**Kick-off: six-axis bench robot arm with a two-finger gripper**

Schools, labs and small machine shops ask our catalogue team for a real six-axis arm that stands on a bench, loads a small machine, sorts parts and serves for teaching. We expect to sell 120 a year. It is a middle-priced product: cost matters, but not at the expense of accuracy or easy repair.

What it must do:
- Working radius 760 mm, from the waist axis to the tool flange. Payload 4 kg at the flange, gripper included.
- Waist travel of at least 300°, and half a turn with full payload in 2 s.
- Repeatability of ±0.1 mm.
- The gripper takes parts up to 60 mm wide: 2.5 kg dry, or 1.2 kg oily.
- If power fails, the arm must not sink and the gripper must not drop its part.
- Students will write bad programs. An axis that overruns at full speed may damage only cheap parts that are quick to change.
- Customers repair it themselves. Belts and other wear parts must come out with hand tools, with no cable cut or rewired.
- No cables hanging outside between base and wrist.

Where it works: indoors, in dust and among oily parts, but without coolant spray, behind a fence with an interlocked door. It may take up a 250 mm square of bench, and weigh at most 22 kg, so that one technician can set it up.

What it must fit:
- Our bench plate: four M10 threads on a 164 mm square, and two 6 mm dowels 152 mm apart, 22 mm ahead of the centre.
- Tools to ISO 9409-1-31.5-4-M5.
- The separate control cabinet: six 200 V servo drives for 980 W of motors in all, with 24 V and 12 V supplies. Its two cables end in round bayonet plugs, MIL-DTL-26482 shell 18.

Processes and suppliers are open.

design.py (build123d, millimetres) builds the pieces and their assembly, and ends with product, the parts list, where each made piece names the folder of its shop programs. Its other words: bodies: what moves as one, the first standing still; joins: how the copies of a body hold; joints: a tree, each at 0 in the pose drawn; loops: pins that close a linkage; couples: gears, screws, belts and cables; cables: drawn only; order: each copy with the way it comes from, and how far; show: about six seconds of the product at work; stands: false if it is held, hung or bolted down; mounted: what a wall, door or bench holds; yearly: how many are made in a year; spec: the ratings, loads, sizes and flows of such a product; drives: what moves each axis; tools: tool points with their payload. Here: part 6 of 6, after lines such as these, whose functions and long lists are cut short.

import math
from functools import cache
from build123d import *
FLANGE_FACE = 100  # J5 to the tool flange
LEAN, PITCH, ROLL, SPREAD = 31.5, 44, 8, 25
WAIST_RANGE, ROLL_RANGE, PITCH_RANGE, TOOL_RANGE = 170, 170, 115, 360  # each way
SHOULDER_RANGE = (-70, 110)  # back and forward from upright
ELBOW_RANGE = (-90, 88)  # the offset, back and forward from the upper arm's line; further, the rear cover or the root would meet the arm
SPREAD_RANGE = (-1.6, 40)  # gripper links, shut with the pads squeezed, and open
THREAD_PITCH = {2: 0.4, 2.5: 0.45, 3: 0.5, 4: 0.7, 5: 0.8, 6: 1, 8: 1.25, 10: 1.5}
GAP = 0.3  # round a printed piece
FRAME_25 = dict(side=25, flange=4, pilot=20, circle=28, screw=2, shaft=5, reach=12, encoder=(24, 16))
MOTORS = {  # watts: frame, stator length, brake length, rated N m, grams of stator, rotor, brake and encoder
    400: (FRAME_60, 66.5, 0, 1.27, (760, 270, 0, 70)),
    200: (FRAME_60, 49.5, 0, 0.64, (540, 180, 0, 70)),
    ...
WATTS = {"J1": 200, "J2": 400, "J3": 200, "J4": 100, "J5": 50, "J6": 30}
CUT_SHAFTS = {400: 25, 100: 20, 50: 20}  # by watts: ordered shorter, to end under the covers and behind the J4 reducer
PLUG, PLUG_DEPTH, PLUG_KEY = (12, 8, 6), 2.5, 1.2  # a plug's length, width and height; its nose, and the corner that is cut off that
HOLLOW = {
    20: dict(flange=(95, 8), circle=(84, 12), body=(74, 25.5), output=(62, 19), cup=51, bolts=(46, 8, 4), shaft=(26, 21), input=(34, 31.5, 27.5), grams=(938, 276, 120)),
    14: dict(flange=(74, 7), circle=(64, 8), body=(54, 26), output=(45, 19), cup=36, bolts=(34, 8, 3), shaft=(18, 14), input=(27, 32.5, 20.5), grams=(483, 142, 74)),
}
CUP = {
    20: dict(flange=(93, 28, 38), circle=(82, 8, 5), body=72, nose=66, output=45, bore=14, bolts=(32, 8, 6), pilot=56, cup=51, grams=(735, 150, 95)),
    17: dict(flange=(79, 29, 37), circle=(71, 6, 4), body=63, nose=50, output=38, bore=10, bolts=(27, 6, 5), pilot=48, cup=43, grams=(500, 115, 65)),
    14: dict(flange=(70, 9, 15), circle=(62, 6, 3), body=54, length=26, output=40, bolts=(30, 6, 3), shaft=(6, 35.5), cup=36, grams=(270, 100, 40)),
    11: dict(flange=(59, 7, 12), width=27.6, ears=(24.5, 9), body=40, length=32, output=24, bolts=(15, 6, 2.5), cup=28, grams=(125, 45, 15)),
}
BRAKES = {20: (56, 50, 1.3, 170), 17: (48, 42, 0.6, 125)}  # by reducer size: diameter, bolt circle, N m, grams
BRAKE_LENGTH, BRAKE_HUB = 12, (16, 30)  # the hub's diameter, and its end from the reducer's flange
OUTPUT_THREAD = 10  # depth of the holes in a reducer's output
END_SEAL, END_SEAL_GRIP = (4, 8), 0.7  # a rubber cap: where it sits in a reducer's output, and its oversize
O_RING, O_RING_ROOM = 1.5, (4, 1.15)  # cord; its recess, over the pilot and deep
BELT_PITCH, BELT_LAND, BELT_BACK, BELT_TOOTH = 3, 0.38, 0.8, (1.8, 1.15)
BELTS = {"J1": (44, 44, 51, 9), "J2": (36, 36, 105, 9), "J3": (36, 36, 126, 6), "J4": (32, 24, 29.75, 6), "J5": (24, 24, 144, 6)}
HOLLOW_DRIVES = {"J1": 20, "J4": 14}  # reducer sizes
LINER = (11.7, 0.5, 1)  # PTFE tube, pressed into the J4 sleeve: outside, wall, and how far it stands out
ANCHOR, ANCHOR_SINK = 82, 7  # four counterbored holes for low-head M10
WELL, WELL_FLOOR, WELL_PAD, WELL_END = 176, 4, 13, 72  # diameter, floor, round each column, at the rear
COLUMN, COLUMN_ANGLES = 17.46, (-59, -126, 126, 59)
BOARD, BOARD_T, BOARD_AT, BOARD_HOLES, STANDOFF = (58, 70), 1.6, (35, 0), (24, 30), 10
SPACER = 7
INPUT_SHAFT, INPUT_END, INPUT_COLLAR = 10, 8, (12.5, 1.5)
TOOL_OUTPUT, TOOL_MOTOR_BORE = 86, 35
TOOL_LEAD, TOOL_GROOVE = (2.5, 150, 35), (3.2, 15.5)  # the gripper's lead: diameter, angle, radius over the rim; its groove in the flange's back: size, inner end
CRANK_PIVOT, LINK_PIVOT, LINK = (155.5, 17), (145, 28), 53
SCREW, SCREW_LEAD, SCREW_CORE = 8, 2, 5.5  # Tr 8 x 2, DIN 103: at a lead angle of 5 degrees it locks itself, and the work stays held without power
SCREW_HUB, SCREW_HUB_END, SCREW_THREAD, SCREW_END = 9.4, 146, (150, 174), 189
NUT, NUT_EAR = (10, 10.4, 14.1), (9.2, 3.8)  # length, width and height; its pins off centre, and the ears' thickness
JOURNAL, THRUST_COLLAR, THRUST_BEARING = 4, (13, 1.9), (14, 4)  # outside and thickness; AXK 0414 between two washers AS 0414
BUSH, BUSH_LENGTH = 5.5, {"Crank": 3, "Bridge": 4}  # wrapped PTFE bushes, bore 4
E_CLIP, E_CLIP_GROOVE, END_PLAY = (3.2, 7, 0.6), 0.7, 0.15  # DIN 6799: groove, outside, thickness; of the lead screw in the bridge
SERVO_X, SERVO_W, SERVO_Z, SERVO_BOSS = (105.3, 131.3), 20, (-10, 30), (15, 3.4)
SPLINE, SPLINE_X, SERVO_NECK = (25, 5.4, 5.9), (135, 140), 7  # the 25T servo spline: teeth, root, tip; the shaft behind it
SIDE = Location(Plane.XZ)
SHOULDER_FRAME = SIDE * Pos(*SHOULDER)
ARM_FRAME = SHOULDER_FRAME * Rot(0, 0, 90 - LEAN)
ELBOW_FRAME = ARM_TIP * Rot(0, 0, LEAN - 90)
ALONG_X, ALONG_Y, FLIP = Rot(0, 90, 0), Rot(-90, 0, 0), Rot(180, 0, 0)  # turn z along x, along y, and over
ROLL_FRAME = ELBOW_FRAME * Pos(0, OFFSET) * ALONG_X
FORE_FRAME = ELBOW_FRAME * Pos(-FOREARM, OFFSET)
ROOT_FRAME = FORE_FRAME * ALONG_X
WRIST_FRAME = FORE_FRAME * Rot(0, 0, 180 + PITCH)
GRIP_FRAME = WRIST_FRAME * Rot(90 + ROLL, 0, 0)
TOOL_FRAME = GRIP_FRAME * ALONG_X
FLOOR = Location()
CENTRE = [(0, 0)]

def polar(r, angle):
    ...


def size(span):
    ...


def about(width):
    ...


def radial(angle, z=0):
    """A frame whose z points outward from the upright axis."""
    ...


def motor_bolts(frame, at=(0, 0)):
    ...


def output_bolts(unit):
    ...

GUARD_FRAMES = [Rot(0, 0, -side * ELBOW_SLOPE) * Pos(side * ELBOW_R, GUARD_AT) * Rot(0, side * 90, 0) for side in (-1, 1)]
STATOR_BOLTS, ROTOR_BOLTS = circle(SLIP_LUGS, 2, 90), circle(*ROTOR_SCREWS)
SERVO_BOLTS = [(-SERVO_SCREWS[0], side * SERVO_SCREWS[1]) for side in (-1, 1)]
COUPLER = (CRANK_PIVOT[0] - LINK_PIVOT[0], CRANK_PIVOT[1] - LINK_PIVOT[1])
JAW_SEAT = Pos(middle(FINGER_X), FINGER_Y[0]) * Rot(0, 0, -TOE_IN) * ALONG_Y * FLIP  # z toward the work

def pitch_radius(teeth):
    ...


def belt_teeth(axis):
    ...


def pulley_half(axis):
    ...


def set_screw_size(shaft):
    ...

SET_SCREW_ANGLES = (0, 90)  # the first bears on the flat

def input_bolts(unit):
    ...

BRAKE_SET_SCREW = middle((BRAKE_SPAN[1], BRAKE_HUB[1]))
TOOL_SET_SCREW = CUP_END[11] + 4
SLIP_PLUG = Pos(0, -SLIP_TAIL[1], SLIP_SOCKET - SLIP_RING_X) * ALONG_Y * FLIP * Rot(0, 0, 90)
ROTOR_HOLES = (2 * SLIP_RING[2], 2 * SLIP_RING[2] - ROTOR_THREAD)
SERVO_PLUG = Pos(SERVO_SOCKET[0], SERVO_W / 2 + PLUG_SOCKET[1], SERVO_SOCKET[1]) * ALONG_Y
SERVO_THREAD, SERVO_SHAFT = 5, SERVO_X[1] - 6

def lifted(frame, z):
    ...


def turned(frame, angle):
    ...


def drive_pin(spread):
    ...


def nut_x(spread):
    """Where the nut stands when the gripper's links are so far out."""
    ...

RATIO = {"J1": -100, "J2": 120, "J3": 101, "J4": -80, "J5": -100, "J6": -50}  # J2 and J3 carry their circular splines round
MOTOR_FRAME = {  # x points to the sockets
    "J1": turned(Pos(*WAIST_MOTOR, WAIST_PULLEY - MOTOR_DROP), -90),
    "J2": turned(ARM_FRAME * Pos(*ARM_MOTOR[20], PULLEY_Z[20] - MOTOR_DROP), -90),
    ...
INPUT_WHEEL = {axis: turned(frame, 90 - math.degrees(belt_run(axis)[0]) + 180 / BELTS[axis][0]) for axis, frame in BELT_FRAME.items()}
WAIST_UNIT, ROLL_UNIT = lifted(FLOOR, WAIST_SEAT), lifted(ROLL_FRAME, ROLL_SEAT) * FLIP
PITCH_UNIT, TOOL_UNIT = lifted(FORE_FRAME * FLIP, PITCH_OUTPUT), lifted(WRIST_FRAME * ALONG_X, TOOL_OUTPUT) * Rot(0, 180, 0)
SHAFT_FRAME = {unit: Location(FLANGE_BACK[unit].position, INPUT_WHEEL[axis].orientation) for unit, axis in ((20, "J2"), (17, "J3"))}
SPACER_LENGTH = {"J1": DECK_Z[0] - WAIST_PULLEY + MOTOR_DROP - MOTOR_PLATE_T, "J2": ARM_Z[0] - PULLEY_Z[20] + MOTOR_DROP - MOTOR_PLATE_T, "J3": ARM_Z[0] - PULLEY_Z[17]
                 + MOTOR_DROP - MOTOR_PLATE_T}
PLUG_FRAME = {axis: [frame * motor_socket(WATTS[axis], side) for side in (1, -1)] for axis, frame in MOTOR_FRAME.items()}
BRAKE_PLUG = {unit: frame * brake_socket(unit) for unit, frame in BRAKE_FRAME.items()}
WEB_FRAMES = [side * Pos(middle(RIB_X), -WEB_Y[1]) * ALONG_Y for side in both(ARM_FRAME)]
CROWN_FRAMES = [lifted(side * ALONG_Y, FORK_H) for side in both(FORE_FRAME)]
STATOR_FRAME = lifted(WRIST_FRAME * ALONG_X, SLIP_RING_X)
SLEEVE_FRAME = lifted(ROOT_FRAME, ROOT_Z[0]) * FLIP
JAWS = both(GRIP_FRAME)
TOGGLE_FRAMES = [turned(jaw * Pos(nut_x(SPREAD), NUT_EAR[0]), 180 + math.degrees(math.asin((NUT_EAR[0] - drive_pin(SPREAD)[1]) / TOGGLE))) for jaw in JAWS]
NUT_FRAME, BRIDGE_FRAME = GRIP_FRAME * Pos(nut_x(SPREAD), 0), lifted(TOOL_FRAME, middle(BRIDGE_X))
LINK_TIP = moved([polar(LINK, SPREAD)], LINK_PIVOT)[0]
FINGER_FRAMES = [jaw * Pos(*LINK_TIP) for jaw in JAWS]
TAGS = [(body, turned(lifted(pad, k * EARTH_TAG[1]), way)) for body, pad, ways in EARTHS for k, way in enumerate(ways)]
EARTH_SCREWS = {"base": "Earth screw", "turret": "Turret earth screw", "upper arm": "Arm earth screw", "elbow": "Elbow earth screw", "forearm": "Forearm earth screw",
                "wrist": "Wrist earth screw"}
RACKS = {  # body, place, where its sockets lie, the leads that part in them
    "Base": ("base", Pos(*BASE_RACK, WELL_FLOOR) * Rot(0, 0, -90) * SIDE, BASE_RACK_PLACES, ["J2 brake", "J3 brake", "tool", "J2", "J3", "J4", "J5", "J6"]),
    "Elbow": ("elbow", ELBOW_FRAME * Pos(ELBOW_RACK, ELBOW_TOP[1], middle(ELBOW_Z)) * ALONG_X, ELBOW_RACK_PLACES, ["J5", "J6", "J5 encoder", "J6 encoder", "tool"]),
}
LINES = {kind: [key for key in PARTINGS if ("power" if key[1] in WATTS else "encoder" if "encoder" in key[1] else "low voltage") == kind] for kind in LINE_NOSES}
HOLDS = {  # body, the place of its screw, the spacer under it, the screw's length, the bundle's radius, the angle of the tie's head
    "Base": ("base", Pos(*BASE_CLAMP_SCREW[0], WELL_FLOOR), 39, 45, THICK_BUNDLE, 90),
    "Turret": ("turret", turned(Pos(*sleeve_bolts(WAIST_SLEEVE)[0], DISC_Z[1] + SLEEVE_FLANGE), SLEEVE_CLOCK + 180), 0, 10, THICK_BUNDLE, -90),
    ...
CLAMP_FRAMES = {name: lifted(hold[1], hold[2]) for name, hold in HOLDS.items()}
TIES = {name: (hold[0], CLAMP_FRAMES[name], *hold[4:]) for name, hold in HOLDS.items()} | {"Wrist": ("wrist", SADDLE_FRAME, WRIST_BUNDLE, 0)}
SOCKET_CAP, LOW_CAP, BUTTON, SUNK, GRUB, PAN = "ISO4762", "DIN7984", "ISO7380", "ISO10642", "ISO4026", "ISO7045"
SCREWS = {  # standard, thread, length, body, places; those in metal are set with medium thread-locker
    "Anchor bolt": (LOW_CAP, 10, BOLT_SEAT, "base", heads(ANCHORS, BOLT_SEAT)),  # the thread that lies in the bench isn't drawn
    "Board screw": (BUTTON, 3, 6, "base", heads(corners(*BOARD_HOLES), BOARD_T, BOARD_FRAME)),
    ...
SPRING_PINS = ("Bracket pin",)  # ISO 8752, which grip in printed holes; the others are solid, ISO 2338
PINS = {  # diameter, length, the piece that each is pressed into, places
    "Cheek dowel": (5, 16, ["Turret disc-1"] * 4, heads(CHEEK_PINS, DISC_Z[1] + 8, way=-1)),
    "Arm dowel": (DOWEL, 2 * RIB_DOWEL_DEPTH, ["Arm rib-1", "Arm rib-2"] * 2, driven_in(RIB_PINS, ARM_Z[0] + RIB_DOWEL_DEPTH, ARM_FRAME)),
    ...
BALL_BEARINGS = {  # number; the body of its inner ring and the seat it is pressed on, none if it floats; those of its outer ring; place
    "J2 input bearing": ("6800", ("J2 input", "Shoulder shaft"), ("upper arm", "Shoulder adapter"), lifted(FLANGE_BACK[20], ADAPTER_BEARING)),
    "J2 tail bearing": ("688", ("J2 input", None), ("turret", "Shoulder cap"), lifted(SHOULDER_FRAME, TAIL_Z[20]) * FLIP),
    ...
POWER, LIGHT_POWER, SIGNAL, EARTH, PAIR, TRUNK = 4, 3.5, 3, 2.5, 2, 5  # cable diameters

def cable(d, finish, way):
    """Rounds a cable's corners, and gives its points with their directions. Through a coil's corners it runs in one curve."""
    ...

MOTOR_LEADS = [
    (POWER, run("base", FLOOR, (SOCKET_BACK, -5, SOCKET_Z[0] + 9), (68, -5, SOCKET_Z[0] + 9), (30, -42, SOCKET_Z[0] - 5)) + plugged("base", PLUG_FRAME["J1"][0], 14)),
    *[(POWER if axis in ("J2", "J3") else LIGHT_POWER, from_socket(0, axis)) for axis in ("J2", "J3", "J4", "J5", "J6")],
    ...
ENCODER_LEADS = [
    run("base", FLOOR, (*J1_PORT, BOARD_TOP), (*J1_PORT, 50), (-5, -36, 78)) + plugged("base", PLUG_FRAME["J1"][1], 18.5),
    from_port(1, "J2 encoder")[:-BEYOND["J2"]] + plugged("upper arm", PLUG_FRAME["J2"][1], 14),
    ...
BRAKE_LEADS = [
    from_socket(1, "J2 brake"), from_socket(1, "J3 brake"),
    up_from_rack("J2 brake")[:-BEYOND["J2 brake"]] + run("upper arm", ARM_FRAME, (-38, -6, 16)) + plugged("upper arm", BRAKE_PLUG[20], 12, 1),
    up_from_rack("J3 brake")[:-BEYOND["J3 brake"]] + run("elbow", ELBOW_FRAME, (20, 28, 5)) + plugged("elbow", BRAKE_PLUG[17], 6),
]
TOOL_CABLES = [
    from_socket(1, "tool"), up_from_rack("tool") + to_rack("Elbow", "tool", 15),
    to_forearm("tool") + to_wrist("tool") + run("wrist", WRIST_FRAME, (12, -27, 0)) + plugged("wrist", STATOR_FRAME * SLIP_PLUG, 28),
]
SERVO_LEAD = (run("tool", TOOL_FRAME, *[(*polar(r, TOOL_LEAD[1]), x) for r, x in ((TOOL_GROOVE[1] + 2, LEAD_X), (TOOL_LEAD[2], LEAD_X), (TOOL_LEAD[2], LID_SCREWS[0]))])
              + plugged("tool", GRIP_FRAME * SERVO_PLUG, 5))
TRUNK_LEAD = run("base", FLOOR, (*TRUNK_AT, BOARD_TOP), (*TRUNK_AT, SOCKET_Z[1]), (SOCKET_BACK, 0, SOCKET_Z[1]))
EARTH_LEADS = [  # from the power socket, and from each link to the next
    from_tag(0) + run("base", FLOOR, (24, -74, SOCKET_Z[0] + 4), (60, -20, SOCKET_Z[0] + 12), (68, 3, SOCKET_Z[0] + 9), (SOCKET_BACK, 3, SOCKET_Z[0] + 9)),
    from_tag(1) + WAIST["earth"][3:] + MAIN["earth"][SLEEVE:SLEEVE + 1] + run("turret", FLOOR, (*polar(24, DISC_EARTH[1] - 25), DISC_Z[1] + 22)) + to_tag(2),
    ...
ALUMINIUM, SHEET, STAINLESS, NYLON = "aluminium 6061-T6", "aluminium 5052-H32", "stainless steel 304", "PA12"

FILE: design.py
MADE = {
    (ALUMINIUM, "aluminium"): ["Base plate", "Column", "Deck", "Socket box", "Waist motor plate", "Arm motor plate", "Turret disc", "Near cheek", "Far cheek",
                               "Shoulder cap", "Shoulder hub", "Near arm plate", "Far arm plate", "Arm rib", "Bearing ring", "Shoulder spacer ring", "Elbow spacer ring",
                               "Shoulder adapter", "Elbow adapter", "Elbow cap", "Elbow hub", "Near elbow plate", "Far elbow plate", "Roll housing", "Roll motor plate",
                               "Collar", "Fork rib", "Wrist stub", "Roll sleeve", "J1 input pulley", "J4 input pulley", "Gripper adapter", "Crank", "Jaw plate",
                               "Arm web", "Buffer foot", "Nose plate", "Thrust bridge"],
    ("aluminium 7075-T6", "aluminium"): ["Stop lug", "Stop post"],
    (ALUMINIUM, "white paint"): ["Forearm root", "Near fork plate", "Far fork plate", "Wrist body", "Wrist plate"],
    (SHEET, "aluminium"): ["Rating plate", "Index plate", "Hatch lid", "Arm wrap", "Elbow guard"],
    (SHEET, "white paint"): ["Label plate"],
    (STAINLESS, "stainless steel"): ["Near barrel", "Far barrel"],
    ("stainless steel 303", "stainless steel"): ["Tool flange"],
    ("steel C45", "blackened steel"): ["Shoulder shaft", "Elbow shaft", "Lead screw", "Thrust collar"],
    ("phosphor bronze", "bronze"): ["Lead nut", "Toggle plate"],
    ("acetal (POM)", "white plastic"): ["Waist sleeve"],
    (NYLON, "white paint"): ["Arm cover", "Rear cover", "Side cover", "Crown cover", "Belly shell", "Back shell", "Link bracket"],
    (NYLON, "#7d848c plastic"): ["Harness clamp", "Harness saddle", "Base rack", "Elbow rack", "J2 belt guard", "J3 belt guard", "Gripper body", "Outer link", "Finger"],
    (NYLON, "#97a3b0 plastic"): ["Gripper lid"],
    ("rubber NBR", "black rubber"): ["Finger pad"],
    ("rubber", "#b4b8ba rubber"): ["Waist buffer", "Shoulder buffer", "Front elbow buffer", "Rear elbow buffer"],  # urethane
    ("FR4", "green plastic"): ["Junction board"],
}


def bought(name, material, finish, grams, threads=()):
    return {"bought": name, "material": material, "finish": finish, "grams": grams, **({"threads": list(threads)} if threads else {})}


def tapped(points, m, span, male=False):
    return [{"male": male, "d": m, "pitch": THREAD_PITCH[m], "from": [x, y, span[0]], "to": [x, y, span[1]]} for x, y in points]


def cross_tapped(m, span, z=0, angles=SET_SCREW_ANGLES):
    return [{"male": False, "d": m, "pitch": THREAD_PITCH[m], "from": [*polar(span[1], angle), z], "to": [*polar(span[0], angle), z]} for angle in angles]


def spacer(length, m=4, outside=SPACER):
    grams = round(math.pi / 4 * (outside ** 2 - (m + 0.3) ** 2) * length * 0.0027, 1)
    return bought(f"aluminium round spacer, bore {m + 0.3}, outside {outside}, {length:g} long", "aluminium", "aluminium", grams)


PLUGS = {"power": bought("keyed power plug, 2 x 3 crimp contacts at 3 mm pitch, 250 V 8.5 A", "plastic", "black plastic", 2),
         "encoder": bought("keyed signal plug, 6 crimp contacts at 1.5 mm pitch, 50 V 2 A", "plastic", "white plastic", 2),
         "low voltage": bought("keyed plug, 2 x 2 crimp contacts at 3 mm pitch, 50 V 5 A", "plastic", "grey plastic", 2)}
LINE_CONTACTS = {"power": "2 x 3 crimp contacts at 2.5 mm pitch, 250 V 8 A", "encoder": "6 crimp contacts at 1.25 mm pitch, 50 V 1 A",
                 "low voltage": "2 x 2 crimp contacts at 2.5 mm pitch, 50 V 5 A"}


def servo_motor(axis):
    watts = WATTS[axis]
    frame, _, brake, torque, grams = MOTORS[watts]
    name = (f"AC servo motor {watts} W 200 V, {frame['side']} mm frame, {torque} N m, 3000 rpm (6000 at most), 17-bit multi-turn encoder" + ", 24 V brake" * bool(brake)
            + (f", shaft cut to {CUT_SHAFTS[watts]} mm" if watts in CUT_SHAFTS else ""))
    return {f"{axis} stator": bought(name, "steel", "black paint", grams[0]), f"{axis} rotor": bought(name, "steel", "bright steel", grams[1]),
            **({f"{axis} brake": bought(name, "steel", "zinc steel", grams[2])} if brake else {}), f"{axis} encoder": bought(name, "plastic", "#8c1c1c plastic", grams[3]),
            f"{axis} plug": PLUGS["power"], f"{axis} encoder plug": PLUGS["encoder"]}


def reducer(axis, kind, unit, table, housing_threads=(), wave_threads=()):
    u = table[unit]
    name, face = f"strain wave reducer, {kind}, size {unit}, {abs(RATIO[axis]) // 10 * 10}:1, with crossed-roller output bearing", u["output"][1] if table is HOLLOW else 0
    output = tapped(output_bolts(u), u["bolts"][2], (face, face - OUTPUT_THREAD if face else OUTPUT_THREAD))
    return {f"{axis} circular spline": bought(name, "steel", "ground steel", u["grams"][0], housing_threads),
            f"{axis} flexspline": bought(name, "steel", "bright steel", u["grams"][1], output),
            f"{axis} wave generator": bought(name, "steel", "bright steel", u["grams"][2], wave_threads)}


def pulley(axis, teeth, bore, flanged=True):
    width, r = BELTS[axis][3], pitch_radius(teeth)
    grams = round(math.pi * (r * r - bore * bore / 4) * 2 * pulley_half(axis) * (0.0026 if flanged else 0.0024), 1)
    return bought(f"timing pulley HTD 3M, {teeth} teeth, {width} mm belt, hubless, {'two' if flanged else 'no'} flanges, bore {bore}", "aluminium", "aluminium", grams,
                  cross_tapped(set_screw_size(bore)[0], (bore / 2, r - 1.7)))

def belt(axis):
    teeth, width = belt_teeth(axis), BELTS[axis][3]
    return {**bought(f"timing belt HTD {teeth * BELT_PITCH}-3M-{width}, endless, {teeth} teeth", "rubber", "black rubber", round(teeth * width * 0.0065, 1)), "flexible": True}


def input_stage(axis, unit):
    """What a cup reducer's input carries."""
    d, _, torque, grams = BRAKES[unit]
    brake = f"spring-applied brake {d} x {BRAKE_LENGTH}, {torque} N m, 24 V 7 W, keyed hub"
    return {f"{axis} brake": bought(brake, "steel", "zinc steel", grams - 25), f"{axis} brake plug": PLUGS["low voltage"],
            f"{axis} brake disc": bought(brake, "steel", "blackened steel", 25, cross_tapped(3, (INPUT_SHAFT / 2, BRAKE_HUB[0] / 2), BRAKE_SET_SCREW, SET_SCREW_ANGLES[1:])),
            f"{axis} O-ring": {"bought": f"ORING {CUP[unit]['pilot']}x{O_RING}"},
            f"{axis} shaft seal": bought("rotary shaft seal 10 x 17 x 3, NBR", "rubber NBR", "black rubber", 1),
            f"{axis} end seal": bought(f"end cover seal {CUP[unit]['bore']} x {size(END_SEAL)}, NBR", "rubber NBR", "black rubber", 0.5),
            f"{axis} key": bought("parallel key DIN6885 A 2 x 2 x 8, steel C45", "steel C45", "bright steel", 0.24),
            f"{axis} brake key": bought("parallel key DIN6885 A 3 x 3 x 8, steel C45", "steel C45", "bright steel", 0.52),
            f"{axis} washer": bought("large or penny washer ISO7093 M3, 9 x 0.8, zinc steel", "steel", "zinc steel", 0.35),
            f"{axis} input pulley": pulley(axis, BELTS[axis][0], INPUT_SHAFT)}


def ball_bearing(name, ring_name):
    number = BALL_BEARINGS[name][0]
    if number != "6806":
        return {"bought": f"BEARING {number}"}
    return bought("sealed thin-section ball bearing 6806-2RS, 30 x 42 x 7", "bearing steel", "ground steel", 10 if ring_name == "inner" else 15)


SLIP_RING_NAME = "pancake slip ring 39 x 27 x 6 with mounting lugs and a socket, 3 tracks, 30 V 3 A"
THRUST_NAME = "needle thrust bearing AXK 0414 with two washers AS 0414, 4 x 14 x 4"
SERVO_NAME = "multi-turn bus servo 40 x 20 x 26, 12 V 2 A, 1.5 N m rated, 4 N m stall, 55 rpm, steel gears"
PIECES = {
    **{name: {"folder": name.lower().replace(" ", "_"), "material": material, "finish": finish} for (material, finish), names in MADE.items() for name in names},
    **{name: {"bought": f"{standard} M{m}x{length}", "finish": "stainless steel" if standard in (BUTTON, PAN) else "zinc steel" if m > 6 else "blackened steel"}
       for name, (standard, m, length, _, _) in SCREWS.items()},
    **{name: bought(f"slotted spring pin ISO 8752 {d} x {length}", "spring steel", "blackened steel",
                    round(0.035 * length, 1)) if name in SPRING_PINS else {"bought": f"ISO2338 {d}x{length}"}
       for name, (d, length, _, _) in PINS.items()},
    **{f"{name} {ring_name} ring": ball_bearing(name, ring_name) for name in BALL_BEARINGS for ring_name in ("inner", "outer")},
    **{name: piece for axis in WATTS for name, piece in servo_motor(axis).items()},
    **{f"{axis} belt": belt(axis) for axis in BELTS},
    **{f"{axis} motor pulley": pulley(axis, BELTS[axis][1], MOTORS[WATTS[axis]][0]["shaft"], axis in HOLLOW_DRIVES) for axis in BELTS},
    **{f"{axis} spacer": spacer(length) for axis, length in SPACER_LENGTH.items()},
    **{f"{name} clamp spacer": spacer(hold[2], 3) for name, hold in HOLDS.items() if hold[2]},
    **{f"{name} tie": {**bought("cable tie 3.6 x 140, nylon, 180 N", "PA6", "black plastic", 0.5), "flexible": True} for name in TIES},
    **{f"In-line {kind} {half}": bought(f"keyed latching {name}, {contacts}", "plastic", PLUGS[kind]["finish"], 1)
       for kind, contacts in LINE_CONTACTS.items() for half, name in (("plug", "in-line plug"), ("socket", "snap-in panel socket"))},
    **{name: piece for (axis, unit), kind in zip(HOLLOW_DRIVES.items(), ("hollow shaft", "high-torque hollow shaft")) for name, piece in
       reducer(axis, kind, unit, HOLLOW, (), tapped(input_bolts(unit), 3, (-HOLLOW[unit]["input"][1], OUTPUT_THREAD - HOLLOW[unit]["input"][1]))).items()},
    **reducer("J2", "high-torque cup type", 20, CUP), **input_stage("J2", 20), **reducer("J3", "high-torque cup type", 17, CUP), **input_stage("J3", 17),
    **reducer("J5", "high-torque, closed, with input shaft", 14, CUP),
    **reducer("J6", "miniature", 11, CUP, tapped(motor_bolts(FRAME_25), 2, (CUP[11]["length"], CUP[11]["length"] - 6)) + tapped(STATOR_BOLTS, 2, CUP[11]["flange"][1:]),
              cross_tapped(3, (FRAME_25["shaft"] / 2, 6.5), TOOL_SET_SCREW, SET_SCREW_ANGLES[:1])),
    "J5 input pulley": pulley("J5", BELTS["J5"][0], CUP[14]["shaft"][0]),
    "J5 motor nut": {"bought": "ISO4032 M4", "finish": "zinc steel"},
    "Power socket": bought("round bayonet flange socket, shell 18, 32 removable crimp contacts, 250 V 7.5 A", "aluminium", "blackened steel", 26),
    "Signal socket": bought("round bayonet flange socket, shell 18, 32 removable crimp contacts, second keying", "aluminium", "blackened steel", 26),
    "Standoff": bought("brass board pillar M3, 10 high, with a 4 mm stud", "brass", "brass", 2.1,
                       tapped(CENTRE, 3, (-0.75, -WELL_FLOOR), male=True) + tapped(CENTRE, 3, (STANDOFF, STANDOFF - 6))),
    "Earth tag": bought("earth ring terminal 1.5 mm2, M4, toothed", "copper", "tin", 1),
    "Anchor bolt": bought("M10 low-head socket cap bolt into the bench, drawn down to the bench's face", "stainless steel", "stainless steel", 11),
    "Stop nut": {"bought": "ISO4032 M8", "finish": "zinc steel"},
    "Edge trim": {**bought("U-section edge trim for 0.8 mm sheet, nylon, cut to 460 long", "PA6", "black plastic", 3), "flexible": True},
    "Dust seal": bought("rotary dust seal 74 x 79 x 4, NBR", "rubber NBR", "black rubber", 3),
    "Stub bush": bought("slit nylon snap bush for a 15 mm hole", "PA6", "black plastic", 0.6),
    "Roll liner": bought(f"PTFE tube {LINER[0]} x {LINER[1]}, 75 long, one end flared", "PTFE", "white plastic", 2.9),
    "Outlet": bought("blind cone grommet for a 14 mm hole", "rubber EPDM", "black rubber", 4),
    "Slip ring stator": bought(SLIP_RING_NAME, "plastic", "#7a4a2a plastic", 5),
    "Slip ring rotor": bought(SLIP_RING_NAME, "plastic", "black plastic", 5, tapped(ROTOR_BOLTS, 2, ROTOR_HOLES)),
    "Slip ring plug": PLUGS["low voltage"],
    "Servo case": bought(SERVO_NAME, "plastic", "black plastic", 60, [{"male": False, "d": 2.5, "pitch": THREAD_PITCH[2.5], "from": [SERVO_X[1], y, -z],
                                                                      "to": [SERVO_X[1] - SERVO_THREAD, y, -z]} for z, y in SERVO_BOLTS]),
    "Servo output": bought(SERVO_NAME, "steel", "brass", 3),
    "Servo plug": PLUGS["low voltage"],
    **{f"{name} bush": bought(f"wrapped steel-backed PTFE bush {JOURNAL} x {BUSH} x {length}", "steel", "zinc steel", round(0.085 * length, 1))
       for name, length in BUSH_LENGTH.items()},
    "Thrust washer": bought(THRUST_NAME, "bearing steel", "ground steel", 1),
    "Thrust bearing": bought(THRUST_NAME, "bearing steel", "ground steel", 1.7),
    "Screw clip": {"bought": f"DIN6799 {E_CLIP[0]}"},
    "Limiter": bought("flanged compression limiter for M4, 6 x 6, flange 9 x 1", "steel", "zinc steel", 1),
}
PIECES["Lead screw"]["threads"] = [{"male": True, "d": SCREW, "pitch": SCREW_LEAD, "from": [0, 0, SCREW_THREAD[1]], "to": [0, 0, SCREW_THREAD[0]]}]
PIECES["Lead nut"]["threads"] = [{"male": False, "d": SCREW, "pitch": SCREW_LEAD, "from": [NUT[0] / 2, 0, 0], "to": [-NUT[0] / 2, 0, 0]}]

# ================================================================ What moves, and what holds it

COUNT = {**{name: len(entry[-1]) for name, entry in (SCREWS | PINS).items()}, **{f"{axis} spacer": 4 for axis in SPACER_LENGTH},
         **{f"In-line {kind} {half}": len(keys) for kind, keys in LINES.items() for half in ("plug", "socket")},
         "Earth tag": len(TAGS), "Harness clamp": len(HOLDS), **dict.fromkeys(("Column", "Standoff", "J5 motor nut", "Limiter", "Shoulder buffer", "Crank bush"), 4),
         **dict.fromkeys(("Arm rib", "Arm motor plate", "Arm cover", "Elbow guard", "Side cover", "Crown cover", "Link bracket", "Arm web", "Buffer foot",
                          "Front elbow buffer", "Rear elbow buffer", "Nose plate"), 2)}
CLAMPS = {name: f"Harness clamp-{k + 1}" for k, name in enumerate(HOLDS)}
LINE_COPIES = {(name, half): [f"In-line {kind} {half}-{k + 1}" for kind, keys in LINES.items() for k, key in enumerate(keys) if key[0] == name]
               for name in RACKS for half in ("plug", "socket")}


def copies(*names):
    """All copies of the pieces named; a name that has its number stands for that copy."""
    return [copy for name in names for copy in ([name] if name.split("-")[-1].isdigit() else [f"{name}-{k + 1}" for k in range(COUNT.get(name, 1))])]


def parts(axis, *names):
    return [f"{axis} {name}" for name in names]


FIXED = ("stator", "encoder", "plug", "encoder plug")
CUP_FIXED = ("circular spline", "O-ring", "shaft seal", "brake", "brake plug")
CUP_INPUT = ("wave generator", "key", "brake key", "washer", "brake disc", "input pulley")
BODIES = {
    "base": ["Base plate"],
    "J1 input": parts("J1", "wave generator", "input pulley"),
    "turret": ["J1 flexspline", "Turret disc", "Waist sleeve", "Stop nut", "Index plate", "Hatch lid", "Near cheek", "Far cheek", "Cheek dowel", "Rating plate",
               "Shoulder cap", "Shoulder hub", "Stop lug", "Buffer foot", "Shoulder buffer", "J2 flexspline", "J2 end seal"],
    "upper arm": ["Near arm plate", "Far arm plate", "Arm rib", "Arm dowel", "Arm wrap", "Edge trim", "Arm cover", "Bearing ring", "Arm web", "Elbow cap", "Elbow hub",
                  "Front elbow buffer", "Rear elbow buffer",
                  "Shoulder spacer ring", "Shoulder adapter", "Arm motor plate", *parts("J2", *FIXED, *CUP_FIXED, "spacer", "belt", "belt guard"),
                  *parts("J3", *FIXED, "spacer", "belt", "belt guard", "flexspline", "end seal")],
    "J2 input": ["Shoulder shaft", *parts("J2", *CUP_INPUT)],
    "J3 input": ["Elbow shaft", *parts("J3", *CUP_INPUT)],
    "elbow": ["Near elbow plate", "Far elbow plate", "Elbow guard", "Elbow dowel", "Elbow spacer ring", "Elbow adapter", "Roll housing",
              "Roll motor plate", "Rear cover", *parts("J3", *CUP_FIXED), *parts("J4", *FIXED, "brake", "belt", "circular spline")],
    "J4 input": parts("J4", "wave generator", "input pulley"),
    "forearm": ["J4 flexspline", "Forearm root", "Collar", "Roll stop pin", "Dust seal", "Roll sleeve", "Roll liner", "Near fork plate", "Far fork plate", "Fork rib", "Fork dowel",
                "Side cover", "Crown cover", "Wrist stub", "Stub bush", *parts("J5", *FIXED, "brake", "belt", "motor nut", "circular spline")],
    "J5 input": parts("J5", "wave generator", "input pulley"),
    "wrist": ["J5 flexspline", "Wrist body", "Wrist plate", "Wrist dowel", "Wrist stop pin", "Belly shell", "Back shell", "Outlet", "Slip ring stator", "Slip ring plug",
              "Harness saddle", "Wrist tie", *parts("J6", *FIXED, "circular spline")],
    **{f"{axis} rotor": parts(axis, "rotor", "motor pulley") for axis in BELTS},
    "J6 rotor": parts("J6", "rotor", "wave generator"),
    "tool": ["J6 flexspline", "Slip ring rotor", "Tool flange", "Gripper adapter", "Tool dowel", "Body dowel", "Gripper body", "Limiter", "Gripper lid", "Servo case",
             "Servo plug", "Nose plate", "Nose pin", "Crank pin", "Thrust bridge", "Bridge pin", "Bridge bush", "Thrust bearing", "Link bracket", "Bracket pin"],
    "lead screw": ["Servo output", "Lead screw", "Thrust collar", "Thrust washer", "Screw clip"],
    "nut": ["Lead nut"],
    **{f"{side} toggle": [f"Toggle plate-{2 * k - 1}", f"Toggle plate-{2 * k}", f"Nut pin-{k}"] for k, side in ((1, "far"), (2, "near"))},
    **{f"{side} crank": [f"Drive pin-{k}", f"Finger pin-{k}", *[f"{name}-{2 * k - j}" for name in ("Crank", "Crank bush") for j in (1, 0)]]
       for k, side in ((1, "far"), (2, "near"))},
    **{f"{side} finger": [f"Finger-{k}", f"Jaw plate-{k}", f"Finger pad-{k}"] for k, side in ((1, "far"), (2, "near"))},
    **{f"{side} link": [f"Outer link-{k}", f"Link pin-{2 * k - 1}", f"Link pin-{2 * k}"] for k, side in ((1, "far"), (2, "near"))},
}
for screw_name, screw_entry in SCREWS.items():
    BODIES[screw_entry[3]].append(screw_name)
for hold_name, hold_entry in HOLDS.items():
    BODIES[hold_entry[0]] += [CLAMPS[hold_name], f"{hold_name} tie"] + [f"{hold_name} clamp spacer"] * bool(hold_entry[2])
for rack_name, rack_entry in RACKS.items():
    BODIES[rack_entry[0]] += [f"{rack_name} rack", *LINE_COPIES[rack_name, "socket"], *LINE_COPIES[rack_name, "plug"]]
for tag_number, (tag_body, _) in enumerate(TAGS):
    BODIES[tag_body].append(f"Earth tag-{tag_number + 1}")
for bearing_name, (_, inside, outside, _) in BALL_BEARINGS.items():
    BODIES[inside[0]].append(f"{bearing_name} inner ring")
    BODIES[outside[0]].append(f"{bearing_name} outer ring")


def at(frame):
    return [round(v, 3) for v in frame.position]


def toward(frame, way=(0, 0, 1)):
    return [round(v, 5) for v in (frame * Pos(*way)).position - frame.position]


def hinge(name, on, moves, frame, limits=None, pose=0, axis=None):
    """limits are counted from the joint's zero, and pose is where it stands."""
    joint = {"name": name, "type": "hinge", "on": on, "moves": moves, "at": at(frame), "axis": toward(axis or frame)}
    return joint | ({"range": [limit - pose for limit in limits]} if limits else {})


AXES = {  # name, fixed link, moving link, frame, limits, pose
    "J1": ("waist", "base", "turret", WAIST_UNIT, about(2 * WAIST_RANGE), 0),
    "J2": ("shoulder", "turret", "upper arm", SHOULDER_FRAME, SHOULDER_RANGE, -LEAN),
    "J3": ("elbow", "upper arm", "elbow", ELBOW_FRAME, ELBOW_RANGE, LEAN),
    "J4": ("roll", "elbow", "forearm", ROLL_UNIT, about(2 * ROLL_RANGE), 0),
    "J5": ("pitch", "forearm", "wrist", FORE_FRAME, about(2 * PITCH_RANGE), PITCH),
    "J6": ("flange", "wrist", "tool", lifted(TOOL_FRAME, TOOL_OUTPUT), about(2 * TOOL_RANGE), ROLL),
}
CARRIER = {"J1": "base", "J2": "upper arm", "J3": "upper arm", "J4": "elbow", "J5": "forearm", "J6": "wrist"}  # the link that each motor sits in
RATINGS = {  # lasting and peak N m that motor and reducer both give, degrees a second, brake
    "J1": (35, 82, 180, False), "J2": (64, 113, 150, True), "J3": (31, 70, 180, True), "J4": (10, 30, 300, True), "J5": (10, 30, 300, True), "J6": (3.3, 8.3, 360, False),
}
# The servo's lasting N m, at which its torque limit is set, and the N that this gives at each finger, with a friction of 0.15 in the thread.
GRIP_TORQUE, GRIP_FORCE = 1.5, 120
GRIP_RANGE = [round(360 * (nut_x(limit) - nut_x(SPREAD)) / SCREW_LEAD) for limit in SPREAD_RANGE]
SIDES = list(zip(("far", "near"), JAWS))
JOINTS = [
    *[hinge(*entry) for entry in AXES.values()],
    *[hinge(f"{axis} input", CARRIER[axis], f"{axis} input", INPUT_WHEEL[axis], axis=AXES[axis][3]) for axis in BELTS],
    *[hinge(f"{axis} rotor", CARRIER[axis], f"{axis} rotor", MOTOR_FRAME[axis], axis=AXES[axis][3]) for axis in WATTS],
    hinge("grip", "tool", "lead screw", lifted(TOOL_FRAME, SPLINE_X[0]), GRIP_RANGE, axis=TOOL_FRAME * FLIP),
    {"name": "nut", "type": "slide", "on": "tool", "moves": "nut", "at": at(NUT_FRAME), "axis": toward(TOOL_FRAME)},
    *[hinge(f"{side} toggle", "nut", f"{side} toggle", frame) for (side, _), frame in zip(SIDES, TOGGLE_FRAMES)],
    *[joint for side, jaw in SIDES for joint in (hinge(f"{side} crank", "tool", f"{side} crank", jaw * Pos(*CRANK_PIVOT)),
                                                 hinge(f"{side} link", "tool", f"{side} link", jaw * Pos(*LINK_PIVOT)),
                                                 hinge(f"{side} finger", f"{side} crank", f"{side} finger", jaw * Pos(*LINK_TIP) * Pos(*COUPLER)))],
]
COUPLES = [
    *[{"follows": f"{axis} {'input' if axis in BELTS else 'rotor'}", "drive": AXES[axis][0], "ratio": RATIO[axis], "unit": True,
       "between": copies(*parts(axis, "wave generator", "circular spline" if axis == "J3" else "flexspline"))} for axis in AXES],
    *[{"follows": f"{axis} rotor", "drive": f"{axis} input", "between": copies(*parts(axis, "motor pulley", "input pulley")), "belt": f"{axis} belt-1"} for axis in BELTS],
    {"follows": "nut", "drive": "grip", "ratio": SCREW_LEAD / 360, "between": ["Lead nut-1", "Lead screw-1"]},
]
JOINS = [
    *[[pin, holder, "press"] for name, entry in PINS.items() for pin, holder in zip(copies(name), entry[2])],
    *[[f"{name} {ring_name} ring-1", f"{holder[1]}-1", "press"] for name, entry in BALL_BEARINGS.items() for ring_name, holder in zip(("inner", "outer"), entry[1:3])
      if holder[1]],
    # The plugs are pushed home and latch; their latches and contacts aren't drawn
    *[[f"{axis} {plug}-1", f"{axis} {part}-1", "press"] for axis in WATTS for plug, part in (("plug", "stator"), ("encoder plug", "encoder"))],
    *[[f"{axis} brake plug-1", f"{axis} brake-1", "press"] for axis in ("J2", "J3")],
    ["Servo plug-1", "Servo case-1", "press"], ["Slip ring plug-1", "Slip ring stator-1", "press"],
    *[[f"{axis} end seal-1", f"{axis} flexspline-1", "press"] for axis in ("J2", "J3")],
    ["J2 shaft seal-1", "Shoulder adapter-1", "press"], ["J3 shaft seal-1", "Elbow adapter-1", "press"], ["Dust seal-1", "Collar-1", "press"],
    *[[pin, f"Link bracket-{k % 2 + 1}", "press"] for k, pin in enumerate(copies("Bracket pin"))],
    *[[f"{pin}-{k}", f"{plate}-{2 * k}", "press"] for k in (1, 2) for pin, plate in (("Drive pin", "Crank"), ("Finger pin", "Crank"), ("Nut pin", "Toggle plate"))],
    *[[pin, plate, "press"] for pin in copies("Nose pin", "Bridge pin") for plate in copies("Nose plate")], *[[pin, "Nose plate-2", "press"] for pin in copies("Crank pin")],
    *[[bush, f"Crank-{k + 1}", "press"] for k, bush in enumerate(copies("Crank bush"))],
    *[[f"{name} tie-1", clamp, "tie"] for name, clamp in CLAMPS.items()], ["Wrist tie-1", "Harness saddle-1", "tie"],
    *[join for name in RACKS for plug, mate in zip(LINE_COPIES[name, "plug"], LINE_COPIES[name, "socket"]) for join in ([plug, mate, "press"], [mate, f"{name} rack-1", "snap"])],
    ["Roll liner-1", "Roll sleeve-1", "press"],
    ["Bridge bush-1", "Thrust bridge-1", "press"], ["Stub bush-1", "Wrist stub-1", "snap"], ["Outlet-1", "Back shell-1", "snap"],
    ["Waist buffer-1", "Stop post-1", "press"], *[[buffer, "Arm rib-2", "glue"] for buffer in copies("Front elbow buffer", "Rear elbow buffer")],
    *[[buffer, seat_name, "glue"] for buffer, seat_name in zip(copies("Shoulder buffer"), ["Turret disc-1"] * 2 + copies("Buffer foot"))],
    ["Finger pad-1", "Jaw plate-1", "glue"], ["Finger pad-2", "Jaw plate-2", "glue"],
]

# ================================================================ Order of assembly

ABOVE, BELOW, AHEAD, BEHIND, LEFT = (0, 0, 1), (0, 0, -1), (1, 0, 0), (-1, 0, 0), (0, 1, 0)
FAR, NEAR = 0, 1


def first(*names):
    return [{"put": copies(*names)}]


def put(names, frame, way=ABOVE, travel=120):
    names = [names] if isinstance(names, str) else names
    return [{"put": names if names[0][0] == "@" else copies(*names), "from": toward(frame, way), "travel": travel}]


def put_round(names, frame, *moves):
    """For a piece with no straight way in; the moves lead from its place outward."""
    return [{"put": copies(names), "path": [toward(frame, move) for move in moves]}]


def group(name, steps, frame, way=ABOVE, travel=200):
    return [{"group": name, "steps": steps}, *put(f"@{name}", frame, way, travel)]


def fit(name, side=None, way=ABOVE, shares=2, room=25):
    """Drives screws or pins home, one step for each direction; side picks the far or the near half of them, or one of more shares."""
    length, places = (SCREWS[name][2], SCREWS[name][4]) if name in SCREWS else (PINS[name][1], PINS[name][3])
    chosen, steps = list(zip(copies(name), places)), {}
    for copy, place in chosen if side is None else chosen[side * len(chosen) // shares:(side + 1) * len(chosen) // shares]:
        steps.setdefault(tuple(toward(place, way)), []).append(copy)
    return [{"put": names, "from": list(direction), "travel": length + room} for direction, names in steps.items()]


def tighten(*names):
    return [step for name in names for step in fit(name)]


def press_bearing(name):
    return put([f"{name} inner ring", f"{name} outer ring"], BALL_BEARINGS[name][3], travel=25)


def motor_parts(axis):
    return parts(axis, "stator", "rotor", "encoder") + parts(axis, "brake") * bool(MOTORS[WATTS[axis]][2])


def reducer_parts(axis):
    return parts(axis, "circular spline", "flexspline", "wave generator")


def motor_on_plate(axis, plate):
    frame = MOTOR_FRAME[axis]
    return first(*motor_parts(axis)) + put(plate, frame) + tighten(f"{axis} motor screw") + put(f"{axis} motor pulley", frame) + tighten(f"{axis} motor set screw")


def loop_belt(axis):
    """A belt is laid round its flanged pulley, slid sideways on to the other one, and tightened by sliding the motor."""
    return [{"put": copies(f"{axis} belt"), "in_place": "threaded"}]


def connect(axis):
    plugs, frame = parts(axis, "plug", "encoder plug"), PLUG_FRAME[axis][0]
    return [{"put": copies(*plugs), "path": [toward(frame, (0, 0, PLUG_DEPTH + GAP)), toward(frame, (90, 0, 0))]}] if axis == "J4" else put(plugs, frame, travel=60)


def mount_clamp(name):
    frame = CLAMP_FRAMES[name]
    return put(f"{name} clamp spacer", frame, travel=70) * bool(HOLDS[name][2]) + put(CLAMPS[name], frame, travel=30) + tighten(f"{name} clamp screw")


def mount_rack(name):
    frame = RACKS[name][1]
    return put(f"{name} rack", frame, LEFT, 60) + tighten(f"{name} rack screw") + put(LINE_COPIES[name, "socket"], frame, travel=15)


def plug_in(name):
    return put(LINE_COPIES[name, "plug"], RACKS[name][1], travel=15)


def bond(body):
    """Screws a link's earth tags on."""
    return [step for k, (link, frame) in enumerate(TAGS) if link == body for step in put(f"Earth tag-{k + 1}", frame, travel=20)] + tighten(EARTH_SCREWS[body])


def tie_up(*names):
    return [{"put": copies(f"{name} tie"), "in_place": "tied"} for name in names]


def hollow_unit(axis):
    return first(*reducer_parts(axis)) + put(f"{axis} input pulley", INPUT_WHEEL[axis], BELOW) + tighten(f"{axis} pulley screw")


def input_pulley(axis):
    return put(f"{axis} input pulley", INPUT_WHEEL[axis]) + tighten(f"{axis} input set screw")


def cup_unit(axis, unit, name):
    """Stacks a cup reducer, its input shaft and its brake on a plate. The bearing is pressed on the shaft by its inner ring, then into the adapter by its outer one."""
    frame, bearing = SHAFT_FRAME[unit], parts(axis, "input bearing inner ring", "input bearing outer ring")
    stage = (first(f"{name} adapter") + group(f"{axis} shaft", first(f"{name} shaft") + put(bearing, frame, BELOW, 40), frame) + put(f"{axis} shaft seal", frame, BELOW)
             + put_round(f"{axis} key", frame, (3, 0, 0), (0, 0, -50)) + put(f"{axis} brake key", frame, AHEAD, 50)
             + put(parts(axis, "brake", "brake disc"), frame) + tighten(f"{axis} hub set screw", f"{axis} brake screw"))
    return (put(f"{name} spacer ring", frame) + put(reducer_parts(axis), frame) + put(f"{axis} O-ring", frame) + group(f"{axis} input stage", stage, frame)
            + tighten(f"{axis} flange screw") + put(f"{axis} washer", frame, BELOW) + tighten(f"{axis} wave screw") + put(f"{axis} end seal", frame, BELOW)
            + put(f"{axis} brake plug", BRAKE_PLUG[unit], travel=25))


def dowel_and_screw(dowel, screw, side):
    return fit(dowel, side, BELOW) + fit(screw, side)


DECK_STEPS = (first("Deck") + put("Stop post", FLOOR) + tighten("Post screw") + put("Waist buffer", FLOOR)
              + group("J1 reducer", hollow_unit("J1"), FLOOR) + tighten("J1 flange screw")
              + put("J1 spacer", FLOOR, BELOW) + group("J1 motor", motor_on_plate("J1", "Waist motor plate") + loop_belt("J1"), FLOOR, BELOW)
              + tighten("J1 plate screw") + connect("J1"))
BASE_STEPS = (first("Base plate") + put("Standoff", FLOOR) + put("Junction board", FLOOR) + tighten("Board screw") + bond("base") + mount_rack("Base")
              + mount_clamp("Base") + put("Column", FLOOR) + tighten("Column screw")
              + group("socket box", first("Socket box") + put(["Power socket", "Signal socket"], FLOOR, AHEAD) + tighten("Socket screw"), FLOOR)
              + tighten("Box screw") + group("deck", DECK_STEPS, FLOOR) + tighten("Deck screw") + put("Anchor bolt", FLOOR, travel=180))
TURRET_STEPS = (first("Turret disc") + put("Stop lug", FLOOR, BELOW) + group("stop", first("Stop screw") + put("Stop nut", FLOOR, BELOW), FLOOR)
                + put("Buffer foot", FLOOR) + tighten("Buffer foot screw") + put("Shoulder buffer", FLOOR)
                + fit("Cheek dowel", way=BELOW) + put(["Near cheek", "Far cheek"], FLOOR) + tighten("Cheek screw") + put("Rating plate", SIDE)
                + tighten("Rating screw") + put("Index plate", FLOOR) + tighten("Index screw")
                + put("Hatch lid", FLOOR) + tighten("Hatch screw") + bond("turret"))
# The J3 belt is laid round its flanged pulley, and both go into the open guard. Its free end is folded up through the near plate's window as that comes down,
# and is then slid over the motor's pulley.
ELBOW_STEPS = (group("J3 pulley", first("J3 input pulley") + loop_belt("J3"), SIDE) + tighten("J3 input set screw")
               + group("roll housing", first("Roll housing") + mount_clamp("Elbow"), SIDE) + dowel_and_screw("Elbow dowel", "Elbow screw", FAR)
               + put("Near elbow plate", SIDE) + dowel_and_screw("Elbow dowel", "Elbow screw", NEAR))
MOTOR_SIDE_STEPS = first("Near arm plate") + [step for k, axis in enumerate(("J2", "J3")) for step in put(f"{axis} spacer", SIDE, BELOW)
                                              + group(f"{axis} motor", motor_on_plate(axis, f"Arm motor plate-{k + 1}"), SIDE, BELOW) + tighten(f"{axis} plate screw")]
RIB_STEPS = (group("rib 2", first("Arm rib-2") + put(["J3 belt guard", "Front elbow buffer", "Rear elbow buffer"], ARM_FRAME, AHEAD)
                   + fit("Belt guard screw", 1) + mount_clamp("Arm"), SIDE, travel=150)
             + group("rib 1", first("Arm rib-1") + put("J2 belt guard", ARM_FRAME, BEHIND) + fit("Belt guard screw", 0) + mount_clamp("Shoulder"), SIDE, travel=150))
# Both harnesses are built and tested on the bench, each with its sleeve on it. The main one is laid into the upper arm and tied before the webs go on;
# its plugs go down through the J1 reducer one after the other, and the sleeve follows them. The forearm's go back through the J4 reducer in the same way.
ARM_STEPS = (first("Far arm plate") + bond("upper arm") + cup_unit("J2", 20, "Shoulder")
             + group("elbow drive", first("Far elbow plate") + cup_unit("J3", 17, "Elbow"), SIDE) + put("Elbow hub", SIDE, BELOW)
             + tighten("Elbow hub screw", "J3 output screw") + RIB_STEPS + dowel_and_screw("Arm dowel", "Arm rib screw", FAR) + input_pulley("J2") + ELBOW_STEPS
             + group("motor side", MOTOR_SIDE_STEPS, SIDE) + dowel_and_screw("Arm dowel", "Arm rib screw", NEAR) + loop_belt("J2")
             + group("bearing ring", first("Bearing ring") + press_bearing("Shoulder bearing"), SIDE) + tighten("Bearing ring screw")
             + group("elbow cap", first("Elbow cap") + press_bearing("J3 tail bearing") + press_bearing("Elbow bearing"), SIDE) + tighten("Elbow cap screw")
             + connect("J2") + connect("J3") + tie_up("Shoulder", "Arm") + put("Arm web-1", WEB_FRAMES[0], BELOW) + put("Arm web-2", WEB_FRAMES[1], BELOW) + tighten("Web screw")
             + group("wrap", first("Arm wrap") + [{"put": copies("Edge trim"), "in_place": "threaded"}], ARM_FRAME, BEHIND, 320) + tighten("Wrap screw"))
WRIST_STEPS = first("Wrist body") + tighten("Wrist dowel") + put("Harness saddle", WRIST_FRAME) + tighten("Saddle screw")
TOOL_DRIVE_STEPS = first(*reducer_parts("J6")) + put(motor_parts("J6"), TOOL_UNIT) + fit("J6 motor screw", room=80) + tighten("J6 set screw")
ROOT_STEPS = (first("Forearm root") + group("collar", first("Collar") + tighten("Roll stop pin"), ROOT_FRAME) + tighten("Collar screw") + put("Dust seal", ROOT_FRAME))
FORK_STEPS = (first("Far fork plate") + put(reducer_parts("J5"), SIDE) + tighten("J5 flange screw") + put(motor_parts("J5"), SIDE) + tighten("J5 motor screw")
              + put("J5 motor nut", SIDE, BELOW) + put(parts("J5", "motor pulley", "input pulley"), SIDE, BELOW) + tighten("J5 motor set screw", "J5 input set screw")
              + loop_belt("J5") + group("wrist", WRIST_STEPS, SIDE) + tighten("J5 output screw") + group("J6 drive", TOOL_DRIVE_STEPS, TOOL_FRAME)
              + tighten("J6 flange screw") + put("Fork rib", SIDE) + fit("Fork dowel", 0, BELOW, 4) + fit("Fork rib screw", FAR))
FOREARM_STEPS = (group("root", ROOT_STEPS, ROLL_UNIT) + tighten("J4 output screw") + group("roll sleeve", first("Roll sleeve") + put("Roll liner", SLEEVE_FRAME), SLEEVE_FRAME)
                 + tighten("Roll sleeve screw") + mount_clamp("Forearm") + bond("forearm") + connect("J4") + mount_rack("Elbow") + mount_clamp("Roll") + bond("elbow")
                 + tie_up("Elbow", "Roll", "Forearm") + plug_in("Elbow") + group("fork", FORK_STEPS, SIDE, BELOW) + fit("Fork dowel", 1, BELOW, 4) + fit("Fork screw", FAR)
                 + connect("J5") + group("wrist plate", first("Wrist plate") + press_bearing("Wrist bearing") + tighten("Wrist stop pin"), SIDE)
                 + tighten("Wrist plate screw") + put("Near fork plate", SIDE) + dowel_and_screw("Fork dowel", "Fork screw", NEAR) + fit("Fork rib screw", NEAR)
                 + put("Wrist stub", SIDE) + tighten("Stub screw")
                 + put(["Slip ring stator", "Slip ring rotor"], TOOL_FRAME) + tighten("Stator screw") + put("Tool flange", TOOL_FRAME) + tighten("J6 output screw", "Rotor screw"))
# The wrist is wired last, with the fork closed and its shells off: the plugs go out through the window and in through the stub, and the slit bush follows them.
WRIST_WIRING = put("Stub bush", SIDE) + connect("J6") + put("Slip ring plug", STATOR_FRAME * SLIP_PLUG, travel=40) + bond("wrist") + tie_up("Wrist")
COVER_STEPS = (put("Near barrel", SIDE) + put("Far barrel", SIDE, BELOW) + tighten("Barrel screw") + put("Label plate", radial(COLUMN_ANGLES[0])) + tighten("Label screw")
               + put("Arm cover-1", SIDE, BELOW) + put("Arm cover-2", SIDE) + tighten("Arm cover screw")
               + put("Elbow guard-1", ELBOW_FRAME * GUARD_FRAMES[0], travel=10) + put("Elbow guard-2", ELBOW_FRAME * GUARD_FRAMES[1], travel=10) + tighten("Guard screw")
               + put("Rear cover", ROLL_FRAME) + tighten("Rear cover screw") + put("Side cover-1", SIDE, BELOW) + put("Side cover-2", SIDE) + tighten("Side cover screw")
               + put("Crown cover-1", CROWN_FRAMES[0], travel=40) + put("Crown cover-2", CROWN_FRAMES[1], travel=40) + tighten("Crown screw")
               + put("Belly shell", WRIST_FRAME, LEFT, 60) + tighten("Belly screw")
               + group("back shell", first("Back shell") + put("Outlet", WRIST_FRAME * ALONG_Y, BELOW, 30), WRIST_FRAME * FLIP, LEFT, 70) + tighten("Back screw"))


def toggle_pair(k):
    return put(f"Toggle plate-{2 * k + 1}", JAWS[k], BELOW, 20) + put(f"Toggle plate-{2 * k + 2}", JAWS[k], travel=20) + fit("Nut pin", k)


def crank_pair(k):
    plates = [group(f"crank {n}", first(f"Crank-{n}") + put(f"Crank bush-{n}", GRIP_FRAME), JAWS[k], way, 30) for n, way in ((2 * k + 1, BELOW), (2 * k + 2, ABOVE))]
    return plates[0] + plates[1] + fit("Drive pin", k)


def linkage(k):
    """The outer parts of one side of the gripper."""
    jaw, frame = JAWS[k], FINGER_FRAMES[k] * JAW_SEAT
    finger = first(f"Finger-{k + 1}") + put(f"Jaw plate-{k + 1}", frame) + tighten(f"{('Far', 'Near')[k]} jaw screw") + put(f"Finger pad-{k + 1}", frame)
    return (put(f"Link bracket-{k + 1}", jaw, LEFT, 60) + group(f"finger {k + 1}", finger, jaw, AHEAD, 60) + fit("Finger pin", k)
            + put(f"Outer link-{k + 1}", turned(jaw, SPREAD), LEFT, 60) + fit("Link pin", k))


NOSE_STEPS = (first("Lead screw") + put("Lead nut", TOOL_FRAME) + put("Thrust collar", TOOL_FRAME) + put(["Thrust washer", "Thrust bearing"], TOOL_FRAME)
              + group("bridge", first("Thrust bridge") + put("Bridge bush", TOOL_FRAME), TOOL_FRAME) + put("Screw clip", TOOL_FRAME, BEHIND, 20)
              + toggle_pair(FAR) + toggle_pair(NEAR) + crank_pair(FAR) + crank_pair(NEAR) + put("Nose plate-1", GRIP_FRAME, BELOW) + put("Nose plate-2", GRIP_FRAME)
              + tighten("Bridge pin", "Crank pin"))
GRIPPER_STEPS = (first("Gripper body") + put("Limiter", TOOL_FRAME, travel=100) + put(["Servo case", "Servo output"], TOOL_FRAME, BELOW) + tighten("Servo screw")
                 + group("nose", NOSE_STEPS, TOOL_FRAME) + tighten("Nose pin") + linkage(FAR) + linkage(NEAR) + fit("Bracket pin", way=BELOW))

TOOL_STEPS = (group("adapter", first("Gripper adapter") + fit("Tool dowel", way=BELOW) + tighten("Body dowel"), TOOL_FRAME) + tighten("Gripper screw")
              + group("gripper", GRIPPER_STEPS, TOOL_FRAME) + tighten("Body screw") + put("Servo plug", GRIP_FRAME * SERVO_PLUG, travel=30)
              + put("Gripper lid", GRIP_FRAME, travel=40) + tighten("Lid screw"))
ORDER = (BASE_STEPS + group("turret", TURRET_STEPS, FLOOR) + tighten("J1 output screw") + put("Waist sleeve", FLOOR, travel=220) + tighten("Waist sleeve screw")
         + mount_clamp("Turret")
         + group("upper arm", ARM_STEPS, FLOOR) + put("Shoulder hub", SIDE, BELOW) + tighten("Shoulder hub screw", "J2 output screw")
         + group("shoulder cap", first("Shoulder cap") + press_bearing("J2 tail bearing"), SIDE) + tighten("Shoulder cap screw") + tie_up("Turret", "Base") + plug_in("Base")
         + group("J4 reducer", hollow_unit("J4"), ROLL_UNIT) + tighten("J4 flange screw")
         + group("J4 motor", motor_on_plate("J4", "Roll motor plate") + loop_belt("J4"), ROLL_FRAME) + tighten("J4 plate screw")
         + FOREARM_STEPS + WRIST_WIRING + COVER_STEPS + TOOL_STEPS)

product = {
    "name": "Six-axis bench robot arm with two-finger gripper",
    "yearly": 120,
    "pieces": PIECES,
    "bodies": {body: copies(*names) for body, names in BODIES.items()},
    "joins": JOINS,
    "joints": JOINTS,
    "couples": COUPLES,
    "loops": [*[{"between": [f"{side} crank", f"{side} toggle"], "at": at(jaw * Pos(*drive_pin(SPREAD))), "axis": toward(jaw)} for side, jaw in SIDES],
              *[{"between": [f"{side} finger", f"{side} link"], "at": at(jaw * Pos(*LINK_TIP)), "axis": toward(jaw)} for side, jaw in SIDES]],
    "drives": [*[{"joint": AXES[axis][0], "by": copies(*parts(axis, "stator", "rotor")), "rated": rated, "peak": peak, "speed": speed, "brake": brake}
                 for axis, (rated, peak, speed, brake) in RATINGS.items()],
               {"joint": "grip", "by": ["Servo case-1", "Servo output-1"], "rated": GRIP_TORQUE, "peak": 4, "speed": 330}],
    # The payload counts at the flange, the gripper in it; carried in the fingers at full reach it is 3.5 kg, which J2 sets.
    "tools": [{"on": "Tool flange-1", "at": at(lifted(TOOL_FRAME, FLANGE_FACE)), "payload_kg": 4}],
    # Supply rails. The controller stands in a cabinet of its own (230 V, 1.5 kVA). Its stop button and the fence's door stop the arm under power (category 1),
    # then cut the six servo drives and drop the brakes; a drive without power shorts its motor's phases, which stops J1 and J6 too.
    # Each drive watches its motor's current, and trips on overload.
    #   200 V three-phase from drives 1 to 6, by the power socket (21 contacts, two for each of J2's phases) and one orange cable each:
    #     J2 2.6 A (7.8 peak), J1 and J3 1.6 A (4.8 peak) on 0.5 mm2; J4 1.1 A, J5 0.9 A, J6 0.6 A (three times that at peak) on 0.25 mm2
    #   24 V 1.2 A from the brake outputs of drives 2 to 5: J4 and J5 by the power socket (4 contacts) in their motors' cables,
    #     J2 and J3 by the signal socket (4 contacts) on black pairs of their own
    #   5 V 0.6 A and one RS-485 pair for each encoder from the drives, by the signal socket (16 contacts), the grey trunk, the junction board and one green cable each
    #   3.3 V 0.1 mA from the junction board's 3.6 V AA lithium cell, through a diode and a resistor; it keeps the encoders' turn counts for three years
    #   12 V 2 A and a one-wire bus from the controller's tool output, by the signal socket (3 contacts), the black tool cable, the slip ring and its plug,
    #     and the brown lead, to the gripper's servo
    #   Protective earth from the power socket (7 contacts) to each motor in its own cable and to the base plate, and from there on 1.5 mm2, from tag to tag,
    #     to the turret, the upper arm, the elbow, the forearm and the wrist
    # What passes J1 parts at the base's rack or the junction board, what passes J4 at the elbow's rack, and the earth leads at their tags.
    # The cores have thin ETFE walls, 0.95 mm across at 0.25 mm2 and 1.2 at 0.5. The bundle runs in a braided sleeve, which isn't drawn
    "cables": [*[cable(d, "orange rubber", way) for d, way in MOTOR_LEADS], *[cable(SIGNAL, "green rubber", way) for way in ENCODER_LEADS],
               *[cable(PAIR, "black rubber", way) for way in BRAKE_LEADS], *[cable(SIGNAL, "black rubber", way) for way in TOOL_CABLES],
               cable(TOOL_LEAD[0], "#6b4226 rubber", SERVO_LEAD), cable(TRUNK, "grey rubber", TRUNK_LEAD), *[cable(EARTH, "#b5c21c rubber", way) for way in EARTH_LEADS]],
    "order": ORDER,
    "show": [
        {"move": {"waist": -85, "shoulder": 62, "elbow": -22, "pitch": 6, "grip": 200}, "seconds": 1.2},
        {"move": {"grip": -200}, "seconds": 1.3},
        {"move": {"waist": 0, "shoulder": 20, "elbow": -40, "roll": 90, "pitch": -60, "flange": 90}, "seconds": 1.1},
        {"move": {"waist": 90, "shoulder": 72, "elbow": -42, "roll": 0, "pitch": 16, "flange": 180}, "seconds": 1.1},
        {"move": {"grip": 200}, "seconds": 1.3},
        {"move": {"waist": 0, "shoulder": 0, "elbow": 0, "pitch": 0, "flange": 0, "grip": 0}, "seconds": 1.3},
    ],
    "stands": False,
    "mounted": copies("Base plate", "Anchor bolt"),  # it works behind a fence, whose door is in the stop circuit
    "spec": {"grams": 18800,
             "volts": 200, "watts": 980, "mates": [["Tool flange-1", "PCD 31.5"], ["Base plate-1", f"holes {2 * ANCHOR}"]],
             "work": [{"drive": "grip", "by": "motor", "out": "near crank", "travel": size(SPREAD_RANGE), "newtons": 2 * GRIP_FORCE * LINK, "rated": 1000 * GRIP_TORQUE}]},
}
